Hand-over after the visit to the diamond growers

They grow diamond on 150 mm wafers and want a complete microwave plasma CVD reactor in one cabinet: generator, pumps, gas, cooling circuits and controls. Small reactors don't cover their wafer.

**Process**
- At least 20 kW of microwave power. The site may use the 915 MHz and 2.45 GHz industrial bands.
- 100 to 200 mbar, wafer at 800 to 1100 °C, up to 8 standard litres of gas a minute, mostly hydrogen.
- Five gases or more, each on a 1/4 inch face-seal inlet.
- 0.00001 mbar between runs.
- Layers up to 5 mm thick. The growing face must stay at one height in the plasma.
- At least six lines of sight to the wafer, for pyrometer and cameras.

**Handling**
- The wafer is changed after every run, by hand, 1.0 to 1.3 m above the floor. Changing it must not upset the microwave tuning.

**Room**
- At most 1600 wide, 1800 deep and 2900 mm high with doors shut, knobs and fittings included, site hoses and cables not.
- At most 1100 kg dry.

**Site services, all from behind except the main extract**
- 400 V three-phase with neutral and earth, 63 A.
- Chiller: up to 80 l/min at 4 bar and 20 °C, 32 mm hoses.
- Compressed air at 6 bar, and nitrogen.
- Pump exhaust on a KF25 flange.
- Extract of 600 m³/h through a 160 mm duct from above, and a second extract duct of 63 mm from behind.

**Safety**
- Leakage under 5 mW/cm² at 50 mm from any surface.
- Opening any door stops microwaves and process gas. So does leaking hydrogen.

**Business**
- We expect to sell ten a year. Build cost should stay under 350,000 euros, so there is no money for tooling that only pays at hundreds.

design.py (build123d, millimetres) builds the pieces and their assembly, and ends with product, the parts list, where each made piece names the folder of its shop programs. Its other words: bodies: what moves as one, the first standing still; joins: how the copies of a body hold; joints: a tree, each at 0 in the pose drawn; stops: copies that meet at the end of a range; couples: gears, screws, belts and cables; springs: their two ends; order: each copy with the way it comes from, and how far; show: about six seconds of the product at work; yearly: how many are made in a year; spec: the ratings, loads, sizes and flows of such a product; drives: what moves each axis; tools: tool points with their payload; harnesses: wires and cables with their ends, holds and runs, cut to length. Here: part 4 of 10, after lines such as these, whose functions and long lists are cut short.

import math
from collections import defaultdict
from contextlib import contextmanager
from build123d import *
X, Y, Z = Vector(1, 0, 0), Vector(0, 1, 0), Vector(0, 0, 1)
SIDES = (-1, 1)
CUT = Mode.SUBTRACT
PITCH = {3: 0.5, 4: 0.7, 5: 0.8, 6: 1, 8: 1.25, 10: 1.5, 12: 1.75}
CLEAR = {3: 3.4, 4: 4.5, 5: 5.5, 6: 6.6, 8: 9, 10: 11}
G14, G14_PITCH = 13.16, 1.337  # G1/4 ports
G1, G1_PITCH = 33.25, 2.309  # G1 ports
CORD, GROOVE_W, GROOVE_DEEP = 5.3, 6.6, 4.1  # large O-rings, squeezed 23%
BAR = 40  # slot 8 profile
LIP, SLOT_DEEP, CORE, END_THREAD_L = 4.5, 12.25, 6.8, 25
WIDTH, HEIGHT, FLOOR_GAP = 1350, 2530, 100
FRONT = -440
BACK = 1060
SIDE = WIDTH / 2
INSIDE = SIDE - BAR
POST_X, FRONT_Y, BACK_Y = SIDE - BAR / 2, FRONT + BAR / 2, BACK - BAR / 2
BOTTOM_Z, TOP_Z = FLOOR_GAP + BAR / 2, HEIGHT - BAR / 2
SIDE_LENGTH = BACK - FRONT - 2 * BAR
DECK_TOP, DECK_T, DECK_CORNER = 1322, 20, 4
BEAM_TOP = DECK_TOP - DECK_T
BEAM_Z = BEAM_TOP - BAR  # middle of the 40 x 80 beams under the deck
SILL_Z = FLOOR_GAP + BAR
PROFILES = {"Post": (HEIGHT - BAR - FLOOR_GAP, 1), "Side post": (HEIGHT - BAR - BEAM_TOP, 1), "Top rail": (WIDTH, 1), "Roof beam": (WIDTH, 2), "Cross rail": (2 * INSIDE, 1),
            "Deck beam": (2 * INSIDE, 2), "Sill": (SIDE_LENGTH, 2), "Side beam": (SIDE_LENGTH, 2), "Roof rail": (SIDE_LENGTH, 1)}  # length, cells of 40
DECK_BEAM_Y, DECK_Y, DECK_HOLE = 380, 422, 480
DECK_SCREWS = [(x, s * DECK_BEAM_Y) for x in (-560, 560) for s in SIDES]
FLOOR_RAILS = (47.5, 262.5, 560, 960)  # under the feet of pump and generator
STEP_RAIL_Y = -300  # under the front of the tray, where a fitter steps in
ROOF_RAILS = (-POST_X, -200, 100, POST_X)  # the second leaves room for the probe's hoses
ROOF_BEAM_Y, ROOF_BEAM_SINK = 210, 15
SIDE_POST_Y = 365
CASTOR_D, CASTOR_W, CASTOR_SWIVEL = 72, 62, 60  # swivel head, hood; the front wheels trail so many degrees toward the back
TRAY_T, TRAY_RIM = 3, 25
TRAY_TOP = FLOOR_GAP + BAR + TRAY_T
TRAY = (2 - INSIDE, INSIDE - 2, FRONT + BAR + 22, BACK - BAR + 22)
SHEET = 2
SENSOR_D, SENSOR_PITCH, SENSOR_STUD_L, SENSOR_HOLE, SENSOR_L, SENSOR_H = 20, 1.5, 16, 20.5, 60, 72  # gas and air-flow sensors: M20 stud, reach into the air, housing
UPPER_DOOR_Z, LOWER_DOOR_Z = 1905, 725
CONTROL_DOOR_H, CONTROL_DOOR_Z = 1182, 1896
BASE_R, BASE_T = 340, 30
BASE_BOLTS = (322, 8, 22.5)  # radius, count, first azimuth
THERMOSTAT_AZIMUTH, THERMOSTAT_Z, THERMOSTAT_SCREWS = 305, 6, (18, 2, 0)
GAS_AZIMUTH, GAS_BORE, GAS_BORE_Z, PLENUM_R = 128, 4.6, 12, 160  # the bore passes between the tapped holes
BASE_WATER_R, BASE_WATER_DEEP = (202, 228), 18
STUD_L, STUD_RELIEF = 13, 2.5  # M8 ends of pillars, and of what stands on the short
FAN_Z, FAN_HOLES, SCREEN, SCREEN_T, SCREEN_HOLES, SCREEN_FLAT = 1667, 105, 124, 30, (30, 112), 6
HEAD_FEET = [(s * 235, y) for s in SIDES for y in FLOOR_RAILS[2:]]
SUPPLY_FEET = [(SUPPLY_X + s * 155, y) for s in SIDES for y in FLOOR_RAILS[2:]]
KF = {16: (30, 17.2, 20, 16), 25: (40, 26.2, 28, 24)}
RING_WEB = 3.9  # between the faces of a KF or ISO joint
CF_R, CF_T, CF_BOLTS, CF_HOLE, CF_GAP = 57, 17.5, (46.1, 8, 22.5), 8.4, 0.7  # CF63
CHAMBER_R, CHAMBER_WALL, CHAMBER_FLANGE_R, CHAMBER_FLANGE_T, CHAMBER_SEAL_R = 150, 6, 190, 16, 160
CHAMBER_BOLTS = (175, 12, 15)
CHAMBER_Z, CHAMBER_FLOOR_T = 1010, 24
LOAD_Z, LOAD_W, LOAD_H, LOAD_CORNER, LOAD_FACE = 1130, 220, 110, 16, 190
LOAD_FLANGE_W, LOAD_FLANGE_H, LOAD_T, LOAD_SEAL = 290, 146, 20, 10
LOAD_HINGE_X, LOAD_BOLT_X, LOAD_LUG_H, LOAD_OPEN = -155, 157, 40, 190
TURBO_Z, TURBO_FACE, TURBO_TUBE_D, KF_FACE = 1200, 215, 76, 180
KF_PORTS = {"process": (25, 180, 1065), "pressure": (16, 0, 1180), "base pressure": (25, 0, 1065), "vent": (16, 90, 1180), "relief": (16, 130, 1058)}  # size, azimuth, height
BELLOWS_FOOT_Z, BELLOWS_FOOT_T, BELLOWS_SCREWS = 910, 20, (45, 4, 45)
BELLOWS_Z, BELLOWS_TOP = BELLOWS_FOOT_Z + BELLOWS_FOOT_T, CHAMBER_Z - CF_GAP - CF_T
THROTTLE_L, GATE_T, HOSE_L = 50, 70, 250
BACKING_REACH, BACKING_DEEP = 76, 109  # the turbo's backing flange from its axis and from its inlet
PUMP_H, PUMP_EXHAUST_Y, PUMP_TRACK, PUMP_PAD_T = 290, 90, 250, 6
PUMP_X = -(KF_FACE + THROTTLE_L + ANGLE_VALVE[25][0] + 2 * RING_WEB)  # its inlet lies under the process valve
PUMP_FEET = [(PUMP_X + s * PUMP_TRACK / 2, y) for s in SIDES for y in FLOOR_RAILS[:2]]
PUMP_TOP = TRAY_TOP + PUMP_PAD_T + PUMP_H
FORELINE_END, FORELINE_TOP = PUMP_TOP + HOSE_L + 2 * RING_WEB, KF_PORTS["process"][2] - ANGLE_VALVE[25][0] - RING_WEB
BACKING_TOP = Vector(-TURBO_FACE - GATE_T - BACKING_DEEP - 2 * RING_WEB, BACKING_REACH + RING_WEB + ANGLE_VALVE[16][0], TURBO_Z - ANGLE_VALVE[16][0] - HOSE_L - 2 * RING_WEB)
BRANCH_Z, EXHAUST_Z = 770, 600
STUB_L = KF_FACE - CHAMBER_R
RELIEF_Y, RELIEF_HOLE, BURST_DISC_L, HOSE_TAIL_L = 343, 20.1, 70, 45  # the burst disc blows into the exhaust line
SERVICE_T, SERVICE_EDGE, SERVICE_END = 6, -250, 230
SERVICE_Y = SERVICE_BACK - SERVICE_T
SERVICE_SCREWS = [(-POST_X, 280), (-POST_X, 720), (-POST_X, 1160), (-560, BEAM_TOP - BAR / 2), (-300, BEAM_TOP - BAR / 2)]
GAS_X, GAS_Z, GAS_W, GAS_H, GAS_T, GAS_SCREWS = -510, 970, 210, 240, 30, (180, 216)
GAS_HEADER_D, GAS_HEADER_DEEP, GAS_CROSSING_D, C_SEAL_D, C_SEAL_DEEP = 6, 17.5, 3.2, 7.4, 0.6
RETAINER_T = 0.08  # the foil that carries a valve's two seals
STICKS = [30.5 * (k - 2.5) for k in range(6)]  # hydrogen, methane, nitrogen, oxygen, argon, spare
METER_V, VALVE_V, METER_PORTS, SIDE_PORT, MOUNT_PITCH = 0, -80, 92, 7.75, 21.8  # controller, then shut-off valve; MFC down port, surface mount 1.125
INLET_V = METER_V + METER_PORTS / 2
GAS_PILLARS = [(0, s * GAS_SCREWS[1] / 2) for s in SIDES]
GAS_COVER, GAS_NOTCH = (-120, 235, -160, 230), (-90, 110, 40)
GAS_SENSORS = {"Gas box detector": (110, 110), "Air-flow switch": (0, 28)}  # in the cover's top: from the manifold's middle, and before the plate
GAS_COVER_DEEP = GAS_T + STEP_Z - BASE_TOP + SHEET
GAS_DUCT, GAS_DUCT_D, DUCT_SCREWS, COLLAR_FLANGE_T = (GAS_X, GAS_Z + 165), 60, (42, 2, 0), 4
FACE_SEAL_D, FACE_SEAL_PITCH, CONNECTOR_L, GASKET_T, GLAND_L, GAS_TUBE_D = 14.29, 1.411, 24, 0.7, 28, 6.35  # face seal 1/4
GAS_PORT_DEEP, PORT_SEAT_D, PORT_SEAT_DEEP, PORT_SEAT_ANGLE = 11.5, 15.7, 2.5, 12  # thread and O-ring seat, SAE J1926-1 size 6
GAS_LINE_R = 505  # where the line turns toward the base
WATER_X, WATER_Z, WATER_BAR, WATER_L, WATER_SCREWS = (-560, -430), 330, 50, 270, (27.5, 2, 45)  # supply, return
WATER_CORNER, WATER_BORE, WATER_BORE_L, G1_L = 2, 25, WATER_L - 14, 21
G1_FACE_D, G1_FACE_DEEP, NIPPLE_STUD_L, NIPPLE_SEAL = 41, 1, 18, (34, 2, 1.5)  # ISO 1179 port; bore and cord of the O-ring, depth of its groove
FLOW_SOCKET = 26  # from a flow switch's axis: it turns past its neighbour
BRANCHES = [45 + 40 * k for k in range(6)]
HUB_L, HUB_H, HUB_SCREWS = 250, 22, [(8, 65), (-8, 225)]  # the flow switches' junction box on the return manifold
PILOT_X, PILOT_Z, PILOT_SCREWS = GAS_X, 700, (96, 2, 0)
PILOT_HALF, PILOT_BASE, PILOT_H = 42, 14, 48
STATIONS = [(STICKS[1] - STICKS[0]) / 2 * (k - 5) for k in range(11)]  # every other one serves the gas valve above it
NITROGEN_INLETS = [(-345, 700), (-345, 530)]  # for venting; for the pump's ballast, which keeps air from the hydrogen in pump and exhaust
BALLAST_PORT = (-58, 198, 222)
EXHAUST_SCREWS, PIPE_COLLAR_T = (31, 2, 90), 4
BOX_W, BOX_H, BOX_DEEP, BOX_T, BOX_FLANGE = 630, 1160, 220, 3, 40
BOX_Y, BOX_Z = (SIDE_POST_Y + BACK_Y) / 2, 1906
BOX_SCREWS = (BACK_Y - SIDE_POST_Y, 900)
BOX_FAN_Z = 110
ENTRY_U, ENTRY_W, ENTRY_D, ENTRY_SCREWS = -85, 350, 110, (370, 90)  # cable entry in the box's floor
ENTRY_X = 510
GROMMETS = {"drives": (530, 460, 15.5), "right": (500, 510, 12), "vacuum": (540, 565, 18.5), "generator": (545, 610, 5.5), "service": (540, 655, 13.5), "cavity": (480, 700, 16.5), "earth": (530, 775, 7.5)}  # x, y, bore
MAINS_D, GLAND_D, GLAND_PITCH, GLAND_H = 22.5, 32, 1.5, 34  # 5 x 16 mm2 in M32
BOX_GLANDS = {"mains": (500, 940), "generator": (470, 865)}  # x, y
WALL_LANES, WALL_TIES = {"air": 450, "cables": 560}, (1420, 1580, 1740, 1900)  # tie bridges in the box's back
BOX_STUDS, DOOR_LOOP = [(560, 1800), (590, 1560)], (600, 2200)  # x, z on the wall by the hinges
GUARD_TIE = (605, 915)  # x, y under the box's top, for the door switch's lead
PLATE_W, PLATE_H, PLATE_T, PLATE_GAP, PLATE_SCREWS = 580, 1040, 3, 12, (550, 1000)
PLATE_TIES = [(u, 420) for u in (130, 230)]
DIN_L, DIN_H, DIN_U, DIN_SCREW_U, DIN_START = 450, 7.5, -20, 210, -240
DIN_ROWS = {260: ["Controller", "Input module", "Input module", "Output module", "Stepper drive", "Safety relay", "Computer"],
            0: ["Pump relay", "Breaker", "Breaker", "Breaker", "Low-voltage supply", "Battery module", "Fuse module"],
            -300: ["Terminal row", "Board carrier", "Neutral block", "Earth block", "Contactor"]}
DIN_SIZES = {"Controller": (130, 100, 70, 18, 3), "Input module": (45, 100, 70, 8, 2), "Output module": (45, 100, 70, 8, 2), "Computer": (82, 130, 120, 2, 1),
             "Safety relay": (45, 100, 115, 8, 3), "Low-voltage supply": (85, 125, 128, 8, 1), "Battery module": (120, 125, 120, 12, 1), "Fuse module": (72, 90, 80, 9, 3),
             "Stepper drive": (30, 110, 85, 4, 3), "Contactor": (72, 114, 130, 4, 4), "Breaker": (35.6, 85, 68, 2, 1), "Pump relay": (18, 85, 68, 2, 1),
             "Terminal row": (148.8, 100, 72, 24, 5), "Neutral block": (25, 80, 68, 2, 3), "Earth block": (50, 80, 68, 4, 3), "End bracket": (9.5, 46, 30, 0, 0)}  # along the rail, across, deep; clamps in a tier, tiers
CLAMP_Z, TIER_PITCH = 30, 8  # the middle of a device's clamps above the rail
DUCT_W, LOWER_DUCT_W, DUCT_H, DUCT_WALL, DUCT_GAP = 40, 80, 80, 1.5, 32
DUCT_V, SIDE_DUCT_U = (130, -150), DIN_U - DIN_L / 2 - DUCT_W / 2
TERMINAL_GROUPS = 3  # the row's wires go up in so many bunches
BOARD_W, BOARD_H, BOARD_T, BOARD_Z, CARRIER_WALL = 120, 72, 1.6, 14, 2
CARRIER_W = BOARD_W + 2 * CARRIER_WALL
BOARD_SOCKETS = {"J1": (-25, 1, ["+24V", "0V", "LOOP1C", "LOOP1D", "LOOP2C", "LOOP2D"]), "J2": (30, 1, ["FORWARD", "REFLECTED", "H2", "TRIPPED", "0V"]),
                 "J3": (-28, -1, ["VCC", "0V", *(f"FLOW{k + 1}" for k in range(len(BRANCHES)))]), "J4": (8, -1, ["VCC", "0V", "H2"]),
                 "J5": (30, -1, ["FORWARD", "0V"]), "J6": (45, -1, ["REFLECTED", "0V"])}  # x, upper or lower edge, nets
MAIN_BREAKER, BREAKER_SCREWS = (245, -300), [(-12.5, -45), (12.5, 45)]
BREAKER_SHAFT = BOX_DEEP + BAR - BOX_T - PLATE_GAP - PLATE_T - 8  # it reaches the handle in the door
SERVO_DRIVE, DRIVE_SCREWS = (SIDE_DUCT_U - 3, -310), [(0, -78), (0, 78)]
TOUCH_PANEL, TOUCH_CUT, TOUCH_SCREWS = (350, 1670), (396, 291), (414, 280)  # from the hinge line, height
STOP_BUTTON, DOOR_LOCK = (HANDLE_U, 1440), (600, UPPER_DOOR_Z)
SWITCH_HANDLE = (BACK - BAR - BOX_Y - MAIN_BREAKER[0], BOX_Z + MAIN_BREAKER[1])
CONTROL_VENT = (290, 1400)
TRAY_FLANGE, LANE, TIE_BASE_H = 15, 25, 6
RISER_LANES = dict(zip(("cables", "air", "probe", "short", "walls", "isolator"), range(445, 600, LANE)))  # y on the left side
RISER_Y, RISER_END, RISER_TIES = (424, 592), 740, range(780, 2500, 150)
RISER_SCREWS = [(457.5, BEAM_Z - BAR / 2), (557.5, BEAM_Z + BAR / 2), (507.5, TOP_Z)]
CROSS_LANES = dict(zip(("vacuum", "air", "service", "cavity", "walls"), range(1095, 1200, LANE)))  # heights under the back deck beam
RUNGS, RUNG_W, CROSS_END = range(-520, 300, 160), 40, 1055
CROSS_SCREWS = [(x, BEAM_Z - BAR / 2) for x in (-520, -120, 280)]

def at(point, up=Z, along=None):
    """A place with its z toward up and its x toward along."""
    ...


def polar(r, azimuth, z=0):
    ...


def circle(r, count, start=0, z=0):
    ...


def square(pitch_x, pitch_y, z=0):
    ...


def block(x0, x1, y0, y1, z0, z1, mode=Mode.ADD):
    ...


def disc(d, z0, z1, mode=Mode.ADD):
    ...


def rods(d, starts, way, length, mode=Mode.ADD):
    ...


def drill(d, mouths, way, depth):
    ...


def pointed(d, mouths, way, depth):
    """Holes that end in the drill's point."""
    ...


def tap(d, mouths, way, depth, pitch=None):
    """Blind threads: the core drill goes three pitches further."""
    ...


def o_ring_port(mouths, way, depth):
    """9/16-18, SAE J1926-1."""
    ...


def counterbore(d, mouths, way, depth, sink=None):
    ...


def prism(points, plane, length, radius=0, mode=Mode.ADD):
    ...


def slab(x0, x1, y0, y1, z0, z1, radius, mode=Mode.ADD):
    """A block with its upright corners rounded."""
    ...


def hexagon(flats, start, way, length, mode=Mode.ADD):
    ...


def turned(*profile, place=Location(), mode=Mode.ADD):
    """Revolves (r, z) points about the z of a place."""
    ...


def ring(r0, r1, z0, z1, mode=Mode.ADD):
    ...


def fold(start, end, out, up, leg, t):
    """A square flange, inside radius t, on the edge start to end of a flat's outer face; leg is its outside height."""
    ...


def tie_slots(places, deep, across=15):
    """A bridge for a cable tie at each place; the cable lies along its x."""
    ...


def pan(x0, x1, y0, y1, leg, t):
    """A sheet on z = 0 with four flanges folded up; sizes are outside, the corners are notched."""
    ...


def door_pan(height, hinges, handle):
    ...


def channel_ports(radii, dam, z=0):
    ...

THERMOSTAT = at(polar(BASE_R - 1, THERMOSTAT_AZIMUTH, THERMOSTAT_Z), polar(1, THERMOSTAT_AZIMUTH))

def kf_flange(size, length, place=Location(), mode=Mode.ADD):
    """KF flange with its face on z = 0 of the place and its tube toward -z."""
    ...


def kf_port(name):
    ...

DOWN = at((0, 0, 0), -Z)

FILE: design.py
def make_turbo_pump():
    with BuildPart() as pump:  # ISO-K63
        turned((35, 0), (47.5, 0), (47.5, 12), (46, 12), (46, 10), (40, 10), (40, 12), (38, 12), (38, 80), (48.5, 80), (48.5, 160), (0, 160), (0, 12), (13, 12), (13, 18), (33.5, 18), (33.5, 120), (35, 120))
        block(-87, -40, -36, 36, 85, 158)  # drive electronics
        kf_flange(16, 32, at((BACKING_REACH, 0, BACKING_DEEP), X))
        drill(KF[16][3] - 1, [(BACKING_REACH, 0, BACKING_DEEP)], -X, 45)
    return pump.part


def make_vacuum_hose(size):
    tube, bore = KF[size][2] / 2, KF[size][3] / 2
    folds = [(tube + 3 * (k % 2), 20 + (HOSE_L - 40) * k / 60) for k in range(61)]
    with BuildPart() as hose:
        turned((bore, 20), *folds, (bore, HOSE_L - 20))
        for place in (DOWN, Pos(0, 0, HOSE_L)):
            kf_flange(size, 20, place)
    return hose.part


def make_foreline():
    with BuildPart() as pipe:
        ring(KF[25][3] / 2, KF[25][2] / 2, 0, FORELINE_TOP - FORELINE_END - 2 * STUB_L)
        drill(KF[16][2] + 0.1, [(0, 0, BRANCH_Z - FORELINE_END - STUB_L)], X, 20)
    return pipe.part


def make_scroll_pump():
    """The inlet is the z axis; the shaft runs along y."""
    with BuildPart() as pump:
        turned((0, 0), (107, 0), (119, 12), (119, 236), (0, 236), place=at((0, -60, 135), Y))
        for r in (38, 60, 82):  # fan grille
            turned((r - 9, 0), (r, 0), (r, 4), (r - 9, 4), place=at((0, -60, 135), Y), mode=CUT)
        prism([(-80, 30), (80, 30), (80, 210), (-80, 210)], Plane.XZ.offset(-370), 195, 14)
        block(-70, 70, 30, 280, 6, 40)
        rods(13, [BALLAST_PORT], -Y, 24)
        slab(-PUMP_TRACK / 2 - 12, PUMP_TRACK / 2 + 12, 30, 280, 0, 6, 10)
        slab(-23, 23, -20, PUMP_EXHAUST_Y + 20, 230, PUMP_H - 30, 8)
        for y in (0, PUMP_EXHAUST_Y):
            kf_flange(25, 30, Pos(0, y, PUMP_H))
        drill(7, [(x - PUMP_X, y) for x, y in PUMP_FEET], Z, 6)
    return pump.part


def make_pump_pad():
    half = (FLOOR_RAILS[1] - FLOOR_RAILS[0]) / 2
    with BuildPart() as pad:
        slab(-25, 25, -half - 17, half + 17, 0, PUMP_PAD_T, 5)
        drill(7, [(0, s * half) for s in SIDES], Z, PUMP_PAD_T)
    return pad.part


def make_pipe_collar():
    with BuildPart() as collar:
        slab(-26, 26, -39, 39, 0, PIPE_COLLAR_T, 6)
        disc(KF[25][2] + 0.2, 0, PIPE_COLLAR_T, CUT)
        drill(CLEAR[5], circle(*EXHAUST_SCREWS), Z, PIPE_COLLAR_T)
    return collar.part


# ---- Gas, water and air: x and y are the machine's x and z, and z points forward from the service plate ----

def make_service_plate():
    step = BEAM_Z - BAR - 2
    with BuildPart() as plate:
        prism([(2 - SIDE, SERVICE_END), (SERVICE_EDGE, SERVICE_END), (SERVICE_EDGE, BEAM_TOP), (2 - INSIDE, BEAM_TOP), (2 - INSIDE, step), (2 - SIDE, step)], Plane.XY, SERVICE_T, 3)
        slab(GAS_X - 116, GAS_X + 116, GAS_Z + INLET_V - 15, GAS_Z + INLET_V + 15, 0, SERVICE_T, 5, CUT)  # past the manifold's ends the gas box draws air over the inlet ports
        for d, middle, holes in ((CLEAR[6], (0, 0), SERVICE_SCREWS), (CLEAR[6], (GAS_X, GAS_Z), square(*GAS_SCREWS)), (5, GAS_DUCT, circle(*DUCT_SCREWS)),
                                 (5, (PILOT_X, PILOT_Z), circle(*PILOT_SCREWS)), (5, (PUMP_X, EXHAUST_Z), circle(*EXHAUST_SCREWS)),
                                 *((CLEAR[5], (x, WATER_Z), circle(*WATER_SCREWS)) for x in WATER_X), (G1_FACE_D, (0, WATER_Z), [(x, 0) for x in WATER_X])):
            drill(d, [Vector(middle) + Vector(hole) for hole in holes], Z, SERVICE_T)
        drill(GAS_DUCT_D, [GAS_DUCT], Z, SERVICE_T)
        drill(24, [(PILOT_X, PILOT_Z)], Z, SERVICE_T)
        drill(G14, NITROGEN_INLETS, Z, SERVICE_T)
        slab(PUMP_X - 19, 0, EXHAUST_Z - 19, EXHAUST_Z + 19, 0, SERVICE_T, 15, CUT)
    return plate.part


def valve_holes(z=0):
    return square(MOUNT_PITCH, MOUNT_PITCH, z)


def meter_holes(z=0):
    return square(MOUNT_PITCH, METER_PORTS, z)


METER_MOUTHS = (METER_V - METER_PORTS / 2, INLET_V)
GAS_PORTS = (VALVE_V, VALVE_V + SIDE_PORT, *METER_MOUTHS)
GAS_CROSSINGS = [(Vector(u, v - s * GAS_CROSSING_D / 2, 1), (Y * s - Z).normalized()) for v, s in zip(GAS_PORTS[1:3], (1, -1)) for u in STICKS]  # mouth, way
GAS_CROSSING_L = (GAS_PORTS[2] - GAS_PORTS[1] + GAS_CROSSING_D) / math.sqrt(2) + 0.5
GAS_HEADER, GAS_HEADER_L = Vector(GAS_W / 2, VALVE_V, -GAS_HEADER_DEEP), GAS_W / 2 - STICKS[0] + 4

def make_gas_manifold():
    """Each gas enters its flow controller from behind, and crosses to its shut-off valve in a drilled V; only then it falls into the common bore. The top is z = 0."""
    row = lambda v, z=0: [Vector(u, v, z) for u in STICKS]
    with BuildPart() as manifold:
        slab(-GAS_W / 2, GAS_W / 2, -GAS_H / 2, GAS_H / 2, -GAS_T, 0, 4)
        drill(C_SEAL_D, [p for v in GAS_PORTS for p in row(v)], -Z, C_SEAL_DEEP)
        drill(GAS_BORE, row(INLET_V) + row(VALVE_V), -Z, GAS_HEADER_DEEP)
        for p in row(GAS_PORTS[1], -C_SEAL_DEEP) + row(GAS_PORTS[2], -C_SEAL_DEEP):  # the slanted drill starts square on the flank of a 90 degree spot
            turned((0, 0), (GAS_BORE / 2, 0), (0, -GAS_BORE / 2), place=Pos(p), mode=CUT)
        for mouth, way in GAS_CROSSINGS:
            pointed(GAS_CROSSING_D, [mouth], way, GAS_CROSSING_L)
        o_ring_port(row(INLET_V, -GAS_T), Z, GAS_PORT_DEEP)
        drill(GAS_HEADER_D, [GAS_HEADER], -X, GAS_HEADER_L)
        o_ring_port([GAS_HEADER], -X, GAS_PORT_DEEP)
        tap(4, [p + h for p in row(VALVE_V) for h in valve_holes()] + [p + h for p in row(METER_V) for h in meter_holes()], -Z, 9)
        tap(8, GAS_PILLARS, -Z, 15)
        drill(6, square(*GAS_SCREWS), -Z, GAS_T)  # M6
    return manifold.part


def make_valve_seal():
    """Two C-seals in their retainer, which lies on z = 0; surface mount 1.125."""
    ports = [(0, v, -C_SEAL_DEEP) for v in (0, SIDE_PORT)]
    with BuildPart() as seal:
        slab(-14, 14, -14, 14, 0, RETAINER_T, 1)
        rods(C_SEAL_D - 0.2, ports, Z, 2 * C_SEAL_DEEP + RETAINER_T)
        drill(GAS_BORE, ports, Z, 2 * C_SEAL_DEEP + RETAINER_T)
        drill(CLEAR[4], valve_holes(), Z, RETAINER_T)
    return seal.part


def make_gas_valve():
    with BuildPart() as valve:
        slab(-14.25, 14.25, -14.25, 14.25, 0, 8, 1)
        turned((0, 8), (10.5, 8), (10.5, 32), (11.5, 33), (11.5, 76), (10, 78), (2, 78), (2, 70), (0, 70))
        drill(4.4, valve_holes(), Z, 8)
        drill(7.4, [(0, 0), (0, SIDE_PORT)], Z, 0.6)
        drill(4.6, [(0, 0), (0, SIDE_PORT)], Z, 10)
        disc(19, 10, 12, CUT)
    return valve.part


def make_flow_controller():
    ports = [(0, s * METER_PORTS / 2) for s in SIDES]
    with BuildPart() as meter:
        block(-14.25, 14.25, -52.5, 52.5, 0, 24)
        slab(-14, 14, -40.5, 40.5, 24, 120, 2)
        block(-6, 6, -15.5, 15.5, 120, 126)  # bus socket
        drill(4.4, meter_holes(), Z, 24)
        drill(7.4, ports, Z, 0.6)
        drill(4.6, ports, Z, 16)
        drill(4, [(0, -METER_PORTS / 2, 12)], Y, METER_PORTS)
    return meter.part


def bead(z):
    return [(5.7, z - 0.4), (4.5, z - 0.4), (4.1, z), (3.75, z), (3.35, z - 0.4), (2.3, z - 0.4)]


def make_gas_connector(tip=CONNECTOR_L):
    r = FACE_SEAL_D / 2
    with BuildPart() as connector:
        hexagon(19.05, (0, 0, tip - CONNECTOR_L), Z, CONNECTOR_L - 15.7)
        disc(19, 0, 4)
        turned((2.3, -10), (r, -10), (r, tip - 4.8), (6.1, tip - 4.8), (6.1, tip - 0.4), *bead(tip)[1:])
        disc(4.6, -10, tip, CUT)
    return connector.part


def make_gas_inlet(tip):
    with BuildPart() as inlet:
        add(make_gas_connector(tip))
        ring(2.3, 9, 0, tip - CONNECTOR_L)
        disc(6, 25, 30)
    return inlet.part


def make_inlet_cap():
    with BuildPart() as cap:
        turned((0, 0), (FACE_SEAL_D / 2, 0), (FACE_SEAL_D / 2, -13), (9, -13), (9, 1.5), (0, 1.5))
    return cap.part


def make_gland():
    with BuildPart() as gland:
        turned((2.3, -GLAND_L), (GAS_TUBE_D / 2, -GLAND_L), (GAS_TUBE_D / 2, -18), (4.45, -18), (4.45, -4.8), (6.325, -4.8), (6.325, -2.4), (5.7, -2.4), *bead(0))
    return gland.part


def make_gland_nut():
    with BuildPart() as nut:
        hexagon(19.05, (0, 0, -7.9), Z, 20.6)
        disc(9.1, -8, 0, CUT)
        disc(13, -4.8, 13, CUT)
        disc(FACE_SEAL_D, 2, 13, CUT)
    return nut.part


GAS_CORNER = polar(GAS_LINE_R, GAS_AZIMUTH, DECK_TOP + GAS_BORE_Z)
GAS_START = Vector(GAS_X + GAS_W / 2 + CONNECTOR_L + GASKET_T + GLAND_L, SERVICE_Y - GAS_T + GAS_HEADER_DEEP, GAS_Z + VALVE_V)
GAS_LINE = [GAS_START, (GAS_CORNER.X, GAS_START.Y, GAS_START.Z), (GAS_CORNER.X, GAS_START.Y, GAS_CORNER.Z), GAS_CORNER,
            polar(BASE_R - 1 + CONNECTOR_L + GASKET_T + GLAND_L, GAS_AZIMUTH, GAS_CORNER.Z)]
BRANCH_WAY = Vector(BACKING_TOP.X - PUMP_X, BACKING_TOP.Y).normalized()
BACKING_LINE = [BACKING_TOP - Z * STUB_L, (BACKING_TOP.X, BACKING_TOP.Y, BRANCH_Z), Vector(PUMP_X, 0, BRANCH_Z) + BRANCH_WAY * 8]
EXHAUST_LINE = [(PUMP_X, PUMP_EXHAUST_Y, PUMP_TOP + RING_WEB + STUB_L), (PUMP_X, PUMP_EXHAUST_Y, EXHAUST_Z), (PUMP_X, BACK, EXHAUST_Z)]
RELIEF_BRANCH = Vector(PUMP_X, RELIEF_Y, EXHAUST_Z)
PIPES = {"Gas line": (GAS_LINE, GAS_TUBE_D, 1, 19), "Backing line": (BACKING_LINE, KF[16][2], 2, 50), "Exhaust line": (EXHAUST_LINE, KF[25][2], 2, 70)}  # corners, outside, wall, bend radius


def make_gas_cover():
    """Its outer face is z = 0, and its y points down. Air enters by the slots and leaves by the duct."""
    x0, x1, low, high = GAS_COVER
    with BuildPart() as cover:
        pan(x0, x1, -high, -low, GAS_COVER_DEEP, SHEET)
        with BuildSketch():
            with Locations(((x0 + x1) / 2 + 40, -low - 40)):
                with GridLocations(50, 16, 3, 3):
                    SlotOverall(40, 7)
        extrude(amount=SHEET, mode=CUT)
        for u0, u1, deep, v in ((GAS_CORNER.X - GAS_X - 6, GAS_CORNER.X - GAS_X + 6, 20, -high), (*GAS_NOTCH, -low)):  # gas line; bus and pilot hoses
            block(u0, u1, v - 5, v + 5, GAS_COVER_DEEP - deep, GAS_COVER_DEEP, CUT)
        drill(CLEAR[6], [(u, -v) for u, v in GAS_PILLARS], Z, SHEET)
        drill(SENSOR_HOLE, [(u, -high, GAS_COVER_DEEP - forward) for u, forward in GAS_SENSORS.values()], Y, SHEET)
    return cover.part


def make_duct_collar():
    r, rim = GAS_DUCT_D / 2, DUCT_SCREWS[0] + 8
    with BuildPart() as collar:
        turned((r, 0), (rim, 0), (rim, COLLAR_FLANGE_T), (r + 1.5, COLLAR_FLANGE_T), (r + 1.5, 80), (r, 80))
        drill(CLEAR[5], circle(*DUCT_SCREWS), Z, COLLAR_FLANGE_T)
    return collar.part


def make_water_manifold():
    half = WATER_BAR / 2
    with BuildPart() as manifold:
        slab(-half, half, -half, half, 0, WATER_L, WATER_CORNER)
        disc(WATER_BORE, 0, WATER_BORE_L, CUT)
        tap(G1, [(0, 0, 0)], Z, G1_L, G1_PITCH)
        disc(G1_FACE_D, 0, G1_FACE_DEEP, CUT)
        tap(5, circle(*WATER_SCREWS), Z, 13)
        tap(4, [(half, y, z) for y, z in HUB_SCREWS], -X, 8)
        drill(G14, [(0, half, z) for z in BRANCHES], -Y, 9)
        drill(round(G14 - G14_PITCH, 1), [(0, half, z) for z in BRANCHES], -Y, half)
    return manifold.part


def make_water_nipple():
    """Its collar passes the service plate, and seals on the manifold's spot face."""
    seal, _, deep = NIPPLE_SEAL
    with BuildPart() as nipple:
        turned((12.5, -NIPPLE_STUD_L), (G1 / 2, -NIPPLE_STUD_L), (G1 / 2, 0), (20.3, 0), (20.3, 14), (15.5, 14), *[(r, z) for z in (60, 70, 80) for r in (15.5, 16.7)], (15.5, 90), (12.5, 90))
        hexagon(41, (0, 0, 14), Z, 12)
        disc(25, 0, 30, CUT)
        ring(seal / 2 - 0.2, seal / 2 + 2.4, 0, deep, CUT)
    return nipple.part


def make_flow_switch():
    with BuildPart() as switch:
        turned((0, -7), (G14 / 2, -7), (G14 / 2, 0), (10, 0), (10, 70), (8.4, 70), (8.4, 92), (0, 92))
        slab(-16, 16, -12, 12, 14, 60, 3)
        hexagon(22, (0, 0, 2), Z, 8)  # the stud turns in the body
        rods(12, [(0, 0, 40)], -X, FLOW_SOCKET)  # M12 plug
        disc(7.5, -7, 92, CUT)
    return switch.part


def make_sensor_hub():
    """It seats on x = 0; y and z are the manifold's."""
    with BuildPart() as hub:
        slab(0, HUB_H, -14, 14, 10, 10 + HUB_L, 2)
        rods(14, [(HUB_H, 0, z) for z in BRANCHES], X, 3)  # M12 sockets
        counterbore(4, [(HUB_H, y, z) for y, z in HUB_SCREWS], -X, HUB_H, HUB_H - 10)
    return hub.part


def make_bulkhead_fitting():
    with BuildPart() as fitting:
        hexagon(17, (0, 0, 0), Z, 6)
        disc(G14, -22, 16)
        disc(4, -22, 16, CUT)
    return fitting.part


def make_pilot_valves():
    with BuildPart() as terminal:
        slab(-104, 104, -PILOT_HALF, PILOT_HALF, 0, PILOT_BASE, 3)
        for u in STATIONS:
            block(u - 7, u + 7, -PILOT_HALF, PILOT_HALF, PILOT_BASE, PILOT_H)
        drill(4, [(u, PILOT_HALF, 26) for u in STATIONS[::2]], -Y, 12)
        drill(4, [(u, 0, PILOT_H) for u in STATIONS[1::2]], -Z, 12)
        drill(CLEAR[5], circle(*PILOT_SCREWS), Z, PILOT_BASE)
        disc(G14, 0, 10, CUT)
    return terminal.part


# ---- Controls ----

BOX_BACK, BOX_FLOOR = INSIDE - BOX_DEEP, BOX_Z - BOX_H / 2
BOX = at((BOX_BACK, BOX_Y, BOX_Z), X, Y)
PLATE = BOX * Pos(0, 0, BOX_T + PLATE_GAP + PLATE_T)
ENTRY = at((ENTRY_X, BOX_Y + ENTRY_U, BOX_FLOOR), -Z, Y)
GUARD_BRIDGE = at((*GUARD_TIE, BOX_Z + BOX_H / 2 - BOX_T), -Z, X - Y)


def box_bridge(lane, z):
    return at((BOX_BACK, WALL_LANES[lane], z), -X, Z)


def hinge_wall(x, z):
    return at((x, BOX_Y + BOX_W / 2 - BOX_T, z), -Y, Z)


def make_control_box():
    leg = BOX_DEEP - 2 * BOX_T
    fan = Plane(at((0, BOX_H / 2, BOX_FAN_Z), -Y, X))
    with BuildPart() as box:
        pan(-BOX_W / 2, BOX_W / 2, -BOX_H / 2, BOX_H / 2, leg, BOX_T)
        for s in SIDES:
            u, v = s * (BOX_W / 2 - BOX_T), BOX_H / 2 - 2 * BOX_T
            fold((u, -v, leg), (u, v, leg), Z, X * s, BOX_FLANGE, BOX_T)
        drill(CLEAR[6], square(*BOX_SCREWS, BOX_DEEP), -Z, BOX_T)
        drill(CLEAR[5], square(*PLATE_SCREWS), Z, BOX_T)
        drill(114, [fan.origin], -Y, BOX_T)
        drill(CLEAR[4], [fan.from_local_coords(p) for p in square(FAN_HOLES, FAN_HOLES)], -Y, BOX_T)
        with BuildSketch(Plane(BOX.inverse() * ENTRY)):
            RectangleRounded(ENTRY_W, ENTRY_D, 6)
            with GridLocations(*ENTRY_SCREWS, 2, 2):
                Circle(CLEAR[5] / 2)
        extrude(amount=-BOX_T, mode=CUT)
        drill(GLAND_D + 0.5, [(y - BOX_Y, -BOX_H / 2, x - BOX_BACK) for x, y in BOX_GLANDS.values()], Y, BOX_T)
        tie_slots([BOX.inverse() * place for place in (*(box_bridge(lane, z) for lane in WALL_LANES for z in WALL_TIES), hinge_wall(*DOOR_LOOP), GUARD_BRIDGE)], BOX_T)
    return box.part


def make_cable_entry():
    with BuildPart() as entry:
        with BuildSketch():
            RectangleRounded(ENTRY_W + 40, ENTRY_D + 20, 6)
            for x, y, bore in GROMMETS.values():
                with Locations((y - BOX_Y - ENTRY_U, x - ENTRY_X)):
                    Circle(bore / 2, mode=CUT)
            with GridLocations(*ENTRY_SCREWS, 2, 2):
                Circle(CLEAR[5] / 2, mode=CUT)
        extrude(amount=8)
    return entry.part


def make_cable_gland():
    with BuildPart() as gland:
        hexagon(36, (0, 0, 0), Z, 5)
        turned((0, -12), (GLAND_D / 2, -12), (GLAND_D / 2, 12), (17.5, 12), (17.5, GLAND_H - 6), (14, GLAND_H), (0, GLAND_H))
        hexagon(36, (0, 0, 12), Z, 12)
        disc(MAINS_D, -12, GLAND_H, CUT)
    return gland.part


def make_earth_stud():
    with BuildPart() as stud:
        turned((0, 0), (9, 0), (9, 2), (3, 2), (3, 14), (0, 14))
    return stud.part


def make_riser_tray():
    """x and y are the machine's y and z."""
    y0, y1 = RISER_Y[0] + 2 * SHEET, RISER_Y[1] - 2 * SHEET
    with BuildPart() as tray:
        with BuildSketch():
            with Locations((y0, RISER_END)):
                Rectangle(y1 - y0, HEIGHT - 6 - RISER_END, align=Align.MIN)
            with Locations(*[(y + s * 6, z) for y in RISER_LANES.values() for s in SIDES for z in RISER_TIES if abs(z - BEAM_Z) > BAR]):
                Rectangle(4, 10, mode=CUT)
            with Locations(*RISER_SCREWS):
                Circle(3.5, mode=CUT)
        extrude(amount=SHEET)
        for y, out in ((y0, -X), (y1, X)):
            fold((y, RISER_END), (y, HEIGHT - 6), out, Z, TRAY_FLANGE, SHEET)
    return tray.part


def make_cross_tray():
    """x is the machine's x, and y points down. Branches pass between the rungs."""
    x0, x1, low = RUNGS[0] - RUNG_W / 2, RUNGS[-1] + RUNG_W / 2, -CROSS_END - 2 * SHEET
    with BuildPart() as tray:
        block(x0, x1, -BEAM_Z, low, 0, SHEET)
        fold((x0, low), (x1, low), Y, Z, TRAY_FLANGE, SHEET)
        for a, b in zip(RUNGS, RUNGS[1:]):
            slab(a + RUNG_W / 2, b - RUNG_W / 2, BAR - BEAM_Z, -CROSS_END - 20, 0, SHEET, 10, CUT)
        tie_slots([Pos(x, -z) for x in RUNGS for z in CROSS_LANES.values()], SHEET, 12)
        drill(7, [(x, -z) for x, z in CROSS_SCREWS], Z, SHEET)
    return tray.part


def make_slot_cover(length):
    """It clicks into a slot that runs along x; the profile's face is z = 0."""
    half = [(4.05, 0), (4.05, -LIP), (4.5, -LIP), (3.9, -LIP - 1), (3.3, -LIP - 1), (3.3, -1)]
    with BuildPart() as cover:
        prism(half + [(-v, z) for v, z in half[::-1]], Plane.YZ.offset(-length / 2), length)
    return cover.part


def make_tie_base():
    """The cable lies along x."""
    with BuildPart() as base:
        slab(-14, 14, -14, 14, 0, 2, 2)
        block(-6, 6, -5, 5, 2, TIE_BASE_H)
        block(-3, 3, -5, 5, 2, 4, CUT)
    return base.part


def din_holes(z=0):
    return [Vector(DIN_U + s * DIN_SCREW_U, v, z) for v in DIN_ROWS for s in SIDES]


def make_mounting_plate():
    with BuildPart() as plate:
        slab(-PLATE_W / 2, PLATE_W / 2, -PLATE_H / 2, PLATE_H / 2, 0, PLATE_T, 5)
        drill(CLEAR[5], square(*PLATE_SCREWS), Z, PLATE_T)
        drill(5, din_holes(), Z, PLATE_T)
        drill(4, [Vector(MAIN_BREAKER) + p for p in BREAKER_SCREWS] + [Vector(SERVO_DRIVE) + p for p in DRIVE_SCREWS], Z, PLATE_T)
        tie_slots([Pos(*p) for p in PLATE_TIES], PLATE_T)
    return plate.part


def make_din_rail():
    half = [(13.5, 0), (13.5, DIN_H - 1), (17.5, DIN_H - 1), (17.5, DIN_H), (12.5, DIN_H), (12.5, 1)]
    with BuildPart() as rail:
        prism(half + [(-v, z) for v, z in half[::-1]], Plane.YZ.offset(-DIN_L / 2), DIN_L)
        drill(CLEAR[5], [(s * DIN_SCREW_U, 0) for s in SIDES], Z, 1)
    return rail.part


DIN_FOOT = [(17.55, 0), (17.55, -1.05), (16.9, -1.05), (18, -5)]  # it clicks behind the rail, EN 60715


def clamps(piece, side):
    """Where wires enter the upper or lower side of a rail device, column by column.
    The contactor's first column takes coil and mirror contact; each of its poles has two clamps."""
    width, height, _, poles, tiers = DIN_SIZES[piece]
    pitch = min(width / poles, 18)
    return [Vector(width / 2 + pitch * (k - (poles - 1) / 2), side * height / 2, CLAMP_Z + TIER_PITCH * (t - (tiers - 1) / 2))
            for k in range(poles) for t in range(tiers) if piece != "Contactor" or k == 0 or t % 2]


def din_row(v):
    """Each piece on the rail at v."""
    u = DIN_START
    for piece in ("End bracket", *DIN_ROWS[v], "End bracket"):
        width = CARRIER_W if piece == "Board carrier" else DIN_SIZES[piece][0]
        yield piece, u, width
        u += width


def bunches(v):
    """Where the wires of the row at v leave it."""
    for piece, u, width in din_row(v):
        if piece == "Board carrier":
            yield from (u + width / 2 + x for x, side, _ in BOARD_SOCKETS.values() if side > 0)
        elif piece != "End bracket":
            count = {"Terminal row": TERMINAL_GROUPS, "Contactor": 4}.get(piece, 1)
            yield from (u + width * (k + 0.5) / count for k in range(count))


def make_duct(length, width, gaps, gap=DUCT_GAP):
    """With its cover on; gaps are the places below and above it where fingers are broken out."""
    half = width / 2
    with BuildPart() as duct:
        block(-length / 2, length / 2, -half, half, 0, DUCT_H)
        block(-length / 2, length / 2, DUCT_WALL - half, half - DUCT_WALL, DUCT_WALL, DUCT_H - DUCT_WALL, CUT)
        with Locations((0, 0, DUCT_H / 2)):
            with GridLocations(20, 0, int(length // 20), 1):
                Box(6, width, DUCT_H - 20, mode=CUT)
            with Locations(*[(u, s * half) for s, row in zip(SIDES, gaps) for u in row]):
                Box(gap, half, DUCT_H - 20, mode=CUT)
    return duct.part


def make_row_duct(k, width):
    return make_duct(DIN_L, width, [[u - DIN_U for u in bunches(v)] for v in list(DIN_ROWS)[k:k + 2][::-1]])


def make_side_duct():
    pitch = DUCT_V[0] - DUCT_V[1]
    return make_duct(pitch + 2 * DUCT_W, DUCT_W, [[s * pitch / 2 for s in SIDES]], DUCT_W - 2 * DUCT_WALL)


def make_board_carrier():
    """The board clicks in under the lips at its corners."""
    edge, top = BOARD_H / 2 + 0.1, BOARD_Z + BOARD_T + 0.1
    half = [*DIN_FOOT, (22, -5), (22, 2), (edge + 1.5, 2), (edge + 1.5, top + 2), (edge + 0.3, top + 2), (edge - 0.6, top), (edge, top), (edge, 5), (edge - 1, 5), (edge - 1, BOARD_Z), (edge - 2.2, BOARD_Z), (edge - 2.2, 4)]
    with BuildPart() as carrier:
        prism(half + [(-v, z) for v, z in half[::-1]], Plane.YZ, CARRIER_W)
        for x in (0, CARRIER_W - CARRIER_WALL + 0.1):
            block(x, x + CARRIER_WALL - 0.1, 1 - edge, edge - 1, 2, top + 2)
        block(10, CARRIER_W - 10, -BOARD_H, BOARD_H, BOARD_Z, top + 2, CUT)
    return carrier.part


def make_din_device(piece):
    """It starts at x = 0; the rail's face is z = 0."""
    width, height, deep, poles, _ = DIN_SIZES[piece]
    half = [*DIN_FOOT, (height / 2, -5), (height / 2, 0.72 * deep), (0.3 * height, 0.72 * deep), (0.3 * height, deep)]
    with BuildPart() as device:
        prism(half + [(-v, z) for v, z in half[::-1]], Plane.YZ, width)
        if poles:
            mouth = min(7, round(0.6 * width / poles))
            with Locations(*[p for s in SIDES for p in clamps(piece, s)]):
                Box(mouth, 16, mouth, mode=CUT)
    return device.part


def make_interlock_board():
    with BuildPart() as board:
        block(-BOARD_W / 2, BOARD_W / 2, -BOARD_H / 2, BOARD_H / 2, 0, BOARD_T)
    return board.part


def make_main_breaker():
    with BuildPart() as breaker:
        block(-38, 38, -65, 65, 0, 70)
        disc(44, 70, 95)  # rotary operator
        disc(8, 95, BREAKER_SHAFT)
        with Locations(*[(25 * k, s * 65, 60) for k in (-1, 0, 1) for s in SIDES]):
            Box(17.5, 28, 70, mode=CUT)  # terminals
        counterbore(4, [(*p, 70) for p in BREAKER_SCREWS], -Z, 70, 58)
    return breaker.part


def make_servo_drive():
    with BuildPart() as drive:
        block(-20, 20, -84, 84, 0, 3)
        block(-20, 20, -71, 71, 3, 170)
        with Locations(*[(5 * k, 0, 26) for k in range(-3, 4)]):
            Box(2.8, 150, 42, mode=CUT)  # heat sink
        drill(5, DRIVE_SCREWS, Z, 3)
    return drive.part


def make_control_door():
    u, v = TOUCH_PANEL[0], TOUCH_PANEL[1] - CONTROL_DOOR_Z
    with BuildPart() as door:
        door_pan(CONTROL_DOOR_H, UPPER_DOOR_Z - CONTROL_DOOR_Z, UPPER_DOOR_Z - CONTROL_DOOR_Z)
        with BuildSketch():
            with Locations((u, v)):
                RectangleRounded(*TOUCH_CUT, 1)
                with GridLocations(*TOUCH_SCREWS, 2, 2):
                    Circle(CLEAR[4] / 2)
            with Locations(*[(x, z - CONTROL_DOOR_Z) for x, z in (STOP_BUTTON, SWITCH_HANDLE, DOOR_LOCK)]):
                Circle(11.2)
            with Locations((CONTROL_VENT[0], CONTROL_VENT[1] - CONTROL_DOOR_Z)):
                with GridLocations(50, 16, 7, 4):
                    SlotOverall(40, 7)
        extrude(amount=SHEET, mode=CUT)
    return door.part


def make_touch_panel():
    w, h = TOUCH_CUT[0] / 2, TOUCH_CUT[1] / 2
    with BuildPart() as panel:
        slab(-w - 17, w + 17, -h - 14, h + 14, 0, 10, 5)
        slab(0.5 - w, w - 0.5, 0.5 - h, h - 0.5, -55, 0, 3)
        block(-166, 166, -104, 104, 9, 10, CUT)
        drill(4, square(*TOUCH_SCREWS), Z, 7.5)
    return panel.part


def make_stop_button():
    with BuildPart() as button:
        turned((0, -14), (11, -14), (11, 0), (15, 0), (15, 11), (10, 11), (10, 20), (20, 25), (20, 35), (14, 39), (0, 39))
    return button.part


def make_switch_handle():
    with BuildPart() as handle:
        slab(-32, 32, -32, 32, 0, 10, 6)
        disc(44, 10, 18)
        slab(-7, 7, -30, 30, 18, 38, 5)
        ring(5.5, 11, -14, 0)
    return handle.part


def make_lock_housing():
    with BuildPart() as housing:
        turned((6.05, -17), (11, -17), (11, 0), (14, 0), (14, 2), (11, 5), (6.05, 5))
    return housing.part


def make_lock_cam():
    """A double-bit key turns its tongue into the slot of the side post."""
    with BuildPart() as cam:
        turned((0, -19), (6, -19), (6, -4), (2.5, -4), (2.5, 4), (0, 4))
        block(-5.5, 5.5, -1, 1, -4, 3)
        slab(-10, 42, -9, 9, -19.1, -17.1, 8)
    return cam.part


def make_contact_block():
    with BuildPart() as contacts:
        ring(11, 14.5, 0, 14)
        slab(-15, 15, -19, 19, 14, 45, 2)
    return contacts.part


# ---- Fitting: each call below places copies and writes their step of the order ----

PLACES, BODIES, JOINS, ORDER = defaultdict(list), defaultdict(list, frame=[]), [], [[]]
JOINTS, STOPS, COUPLES = [], [], []


def placed(piece, solid):
    return [place * solid for place in PLACES[piece]]


def copies(piece, *places, body="frame"):
    """Adds copies of a piece and gives their names."""
    names = [f"{piece}-{len(PLACES[piece]) + k + 1}" for k in range(len(places))]
    PLACES[piece] += places
    if body != "frame":
        BODIES[body] += names
    return names


def place_of(copy):
    piece, _, number = copy.rpartition("-")
    return PLACES[piece][int(number) - 1]


def listed(vector):
    return [round(v, 4) for v in Vector(vector)]


def up_of(place):
    return Plane(place).z_dir


def put(names, *moves, **words):
    """One step; the moves lead from the place outward."""
    if len(moves) == 1:
        words.update({"from": listed(moves[0].normalized()), "travel": round(moves[0].length, 1)})
    elif moves:
        words["path"] = [listed(move) for move in moves]
    ORDER[-1].append({"put": names, **words})
    return names


def fit(piece, place, *moves, body="frame", **joined):
    """One copy in one step; weld=, press= and the like name the copies that it is joined to."""
    name = put(copies(piece, place, body=body), *moves)[0]
    for kind, others in joined.items():
        JOINS.extend([name, other, kind] for other in ([others] if isinstance(others, str) else others))
    return name


def screws(piece, places, body="frame", travel=None, **words):
    """Screws, nuts and fittings, one by one, each along its own z."""
    travel = travel or (int(piece.rpartition("x")[2]) + 2 if "screw M" in piece else 12)
    return [put(copies(piece, place, body=body), up_of(place) * travel, **words)[0] for place in places]


def profile_under(seat):
    """The frame member on whose face that place lies."""
    for piece, (length, cells) in PROFILES.items():
        for k, place in enumerate(PLACES[piece]):
            x, y, z = (place.inverse() * seat * Pos(0, 0, -LIP)).position
            if abs(x) < BAR / 2 and abs(y) < BAR * cells / 2 and 0 < z < length:
                return f"{piece}-{k + 1}"


def slot_nuts(places, travel=15):
    """Hammer nuts are pressed into the slot against their clips and turn a quarter; each place lies on the profile's face, x along the slot."""
    for place in places:
        nut, = put(copies("Hammer nut", place), up_of(place) * travel, turn={"at": listed(place.position), "axis": listed(up_of(place)), "angle": 90})
        JOINS.append([nut, profile_under(place), "clamp"])


def hang_tray(piece, place, holes, *onward):
    seats = [place * Pos(*hole) for hole in holes]
    slot_nuts(seats, 50)
    fit(piece, place, up_of(place) * 40, *onward)
    screws("Button screw M6x12", raised(seats, SHEET), travel=50)


def raised(places, height):
    return [place * Pos(0, 0, height) for place in places]


@contextmanager
def group(name, *moves, **words):
    """What is fitted inside is built aside, then put as one."""
    ORDER.append([])
    yield
    steps = ORDER.pop()
    ORDER[-1].append({"group": name, "steps": steps})
    put(["@" + name], *moves, **words)


def joint(name, kind, point, axis, on="frame", **words):
    JOINTS.append({"name": name, "type": kind, "on": on, "moves": name, "at": listed(point), "axis": listed(axis), **words})


def stop(name, value, first, second):
    STOPS.append({"joint": name, "at": value, "between": [first, second]})


def thread(d, start, way, length, pitch=None, male=False):
    return {"male": male, "d": d, "pitch": pitch or PITCH[d], "from": listed(start), "to": listed(Vector(start) + way * length)}


def made(folder, material, finish, **words):
    return {"folder": folder, "material": material, "finish": finish, **words}


def unit(name, material, finish, grams, **words):
    return {"bought": name, "material": material, "finish": finish, "grams": grams, **words}


def standard(name, finish="stainless"):
    return {"bought": name, "finish": finish}


PROFILE_ALU, SHEET_ALU, BAR_ALU = "aluminium 6063-T6", "aluminium 5052-H32", "aluminium 6061-T6"
STEEL_303, STEEL_304, STEEL_304L, STEEL_316L = "stainless steel 303", "stainless steel 304", "stainless steel 304L", "stainless steel 316L"
BRASS, GUIDE_PAINT = "brass C360", "dark grey paint"
SCREW_STANDARDS = {"Cap": "ISO4762", "Button": "ISO7380", "Sunk": "ISO10642", "Set": "ISO4026"}
STUD_THREAD = thread(8, -Z * STUD_RELIEF, -Z, STUD_L - STUD_RELIEF, male=True)
FRONT_WAY = -Y * 1000  # out through the door opening


# Frame: the heads of the end screws slide into the slots of the next profile
def along_x(length, y, z):
    return at((-length / 2, y, z), X, Y)


def along_y(x, z):
    return at((x, FRONT + BAR, z), Y, -X)


def end_screws(place, length, cells=1, ends=(0, 1)):
    cores = [BAR * (k - (cells - 1) / 2) for k in range(cells)]
    screws("Button screw M8x25", [place * (at((0, v, length + LIP)) if end else at((0, v, -LIP), -Z)) for v in cores for end in ends])


def member(name, piece, place, length, move, cells=1, ends=(0, 1)):
    with group(name, *([move] if move else [])):
        copy = fit(piece, place)
        end_screws(place, length, cells, ends)
    return copy


member("left sill", "Sill", along_y(-POST_X, SILL_Z), SIDE_LENGTH, None, 2)
for k, y in enumerate((STEP_RAIL_Y, *FLOOR_RAILS[:2])):
    member(f"floor rail {k + 1}", "Cross rail", along_x(2 * INSIDE, y, BOTTOM_Z), 2 * INSIDE, Y * (BACK - y))
for k, y in enumerate(FLOOR_RAILS[2:]):  # the generator stands on beams like the deck's, as the waveguide is rigid
    with group(f"floor beam {k + 1}", Y * (BACK - y)):
        fit("Deck beam", along_x(2 * INSIDE, y, FLOOR_GAP))
        end_screws(along_x(2 * INSIDE, y, BOTTOM_Z), 2 * INSIDE)
member("right sill", "Sill", along_y(POST_X, SILL_Z), SIDE_LENGTH, Y * 1500, 2)
for k, (x, y) in enumerate((s * POST_X, y) for y in (FRONT_Y, BACK_Y) for s in SIDES):
    member(f"post {k + 1}", "Post", Pos(x, y, FLOOR_GAP), HEIGHT - BAR - FLOOR_GAP, Z * 100, ends=(1,))
FRONT_RAIL = member("front bottom rail", "Cross rail", along_x(2 * INSIDE, FRONT_Y, BOTTOM_Z), 2 * INSIDE, Z * HEIGHT)
member("back bottom rail", "Cross rail", along_x(2 * INSIDE, BACK_Y, BOTTOM_Z), 2 * INSIDE, Z * HEIGHT)
put(copies("Castor", *[at((s * POST_X, y, FLOOR_GAP), Z, -X * s) * Rot(0, 0, -s * swivel) for y, swivel in ((FRONT_Y, CASTOR_SWIVEL), (BACK_Y, 0)) for s in SIDES]), -Z * 16)
floor_seats = {xy: at((*xy, FLOOR_GAP + BAR)) for xy in PUMP_FEET + HEAD_FEET + SUPPLY_FEET}
slot_nuts(floor_seats.values())
with group("drip tray", Z * HEIGHT):  # the feet of pump and generator clamp it, bedded in sealant round their screws
    tray = fit("Drip tray", Pos(0, 0, FLOOR_GAP + BAR))
    for x in (TRAY[0] + TRAY_T, TRAY[1] - TRAY_T):
        for y in (TRAY[2] + TRAY_T, TRAY[3] - TRAY_T):
            fit("Tray corner", Pos(x, y, FLOOR_GAP + BAR), Z * 30, weld=tray)
fit("Leak sensor", Pos(-20, 230, TRAY_TOP), Z * 30, glue=tray)

with group("deck frame", Z * 1350):
    member("left side beam", "Side beam", along_y(-POST_X, BEAM_Z), SIDE_LENGTH, None, 2)
    for s, name in zip(SIDES, ("front", "back")):
        member(name + " deck beam", "Deck beam", along_x(2 * INSIDE, s * DECK_BEAM_Y, BEAM_Z), 2 * INSIDE, Y * 700 * s, 2)
    member("right side beam", "Side beam", along_y(POST_X, BEAM_Z), SIDE_LENGTH, Y * 1500, 2)
    member("side post", "Side post", Pos(POST_X, SIDE_POST_Y, BEAM_TOP), HEIGHT - BAR - BEAM_TOP, Y * 720)
member("back middle rail", "Cross rail", along_x(2 * INSIDE, BACK_Y, BEAM_TOP - BAR / 2), 2 * INSIDE, Z * 1300)
member("right roof rail", "Roof rail", along_y(POST_X, TOP_Z), SIDE_LENGTH, Y * 1500)
fit("Top rail", along_x(WIDTH, FRONT_Y, TOP_Z), X * 1400)
fit("Top rail", along_x(WIDTH, BACK_Y, TOP_Z), X * 1400)
for k, x in enumerate(ROOF_RAILS[2::-1]):
    member(f"roof rail {k + 1}", "Roof rail", along_y(x, TOP_Z), SIDE_LENGTH, -X * (x + SIDE + BAR))
with group("roof beam", -Z * 30, X * 1400):
    fit("Roof beam", along_x(WIDTH, ROOF_BEAM_Y, HEIGHT - 2 * BAR))
    slot_nuts([at((x, ROOF_BEAM_Y, HEIGHT - BAR)) for x in ROOF_RAILS])
screws("Cap screw M6x35", [at((x, ROOF_BEAM_Y, HEIGHT - ROOF_BEAM_SINK)) for x in ROOF_RAILS])
slot_nuts([at((x, y, BEAM_TOP)) for x, y in DECK_SCREWS])
fit("Deck", Pos(0, 0, BEAM_TOP), Z * 10, FRONT_WAY)
screws("Cap screw M6x20", [at((x, y, DECK_TOP - 10)) for x, y in DECK_SCREWS])

# Base
GAS_PORT = at(polar(BASE_R - 1, GAS_AZIMUTH, DECK_TOP + GAS_BORE_Z), polar(1, GAS_AZIMUTH))
with group("base", Z * 30, FRONT_WAY):
    BASE = fit("Base", Pos(0, 0, DECK_TOP))
    fit("Base water cover", Pos(0, 0, DECK_TOP), -Z * 12, weld=BASE)
    BASE_WATER = screws("Water fitting", [at(p, -Z) for p in channel_ports(BASE_WATER_R, GAS_AZIMUTH, DECK_TOP)])
    screws("Gas connector", [GAS_PORT])
    fit("Thermostat", Pos(0, 0, DECK_TOP) * THERMOSTAT, up_of(THERMOSTAT) * 10)
    screws("Cap screw M4x12", [Pos(0, 0, DECK_TOP) * THERMOSTAT * Pos(p) for p in circle(*THERMOSTAT_SCREWS, 4)], travel=25)
    put(copies("Stage contact spring", Pos(0, 0, DECK_TOP + 4)), in_place="opened")
screws("Cap screw M8x30", [at(p, -Z) for p in circle(*BASE_BOLTS, BEAM_TOP)], travel=120)

# Load chamber
LOAD_PORT = at((0, -LOAD_FACE, LOAD_Z), -Y, X)
TURBO_PORT = at((-TURBO_FACE, 0, TURBO_Z), -X, Y)
with group("load chamber", -Z * 110, FRONT_WAY):
    shell = fit("Chamber shell", Pos(0, 0, LOAD_Z))
    fit("Chamber flange", Pos(0, 0, DECK_TOP), Z * 20, weld=shell)
    fit("Chamber floor", Pos(0, 0, CHAMBER_Z), -Z * 20, weld=shell)
    fit("Turbo stub", TURBO_PORT, -X * 20, weld=shell)
    KF_STUBS = {name: fit(f"KF{size} stub", kf_port(name), up_of(kf_port(name)) * 20, weld=shell) for name, (size, _, _) in KF_PORTS.items()}
    with group("load neck", -Y * 90):
        top_half = fit("Load neck", LOAD_PORT, weld=shell)
        bottom_half = fit("Load neck", LOAD_PORT * Rot(0, 0, 180), -Z * 10, weld=[shell, top_half])
    load_flange = fit("Load flange", LOAD_PORT, -Y * 20, weld=[top_half, bottom_half])
    lug = fit("Hinge lug", LOAD_PORT * Pos(LOAD_HINGE_X, 0, 0), -X * 10, weld=load_flange)
    pivot = LOAD_PORT * Pos(LOAD_BOLT_X, 0, -LOAD_T / 2)
    fork = fit("Bolt fork", pivot, X * 10, weld=load_flange)
    fit("Chamber seal", Pos(0, 0, DECK_TOP - GROOVE_DEEP), Z * 10)
for p in circle(*CHAMBER_BOLTS):
    fit("Cap screw M8x30", at(p + Z * (DECK_TOP - CHAMBER_FLANGE_T), -Z), -Z * 35, p * 0.5, -Z * 90)

# Bellows and lift
with group("bellows", -Z * 30):
    bellows_flange = fit("Bellows flange", Pos(0, 0, CHAMBER_Z - CF_GAP))
    BELLOWS = fit("Bellows", Pos(0, 0, BELLOWS_Z), -Z * 10, weld=bellows_flange)
    fit("Bellows foot", Pos(0, 0, BELLOWS_FOOT_Z), -Z * 10, body="stage")
    fit("Copper gasket", Pos(0, 0, CHAMBER_Z - CF_GAP / 2 - 1), Z * 10)
screws("Cap screw M8x30", [at(p, -Z) for p in circle(*CF_BOLTS, BELLOWS_TOP)])
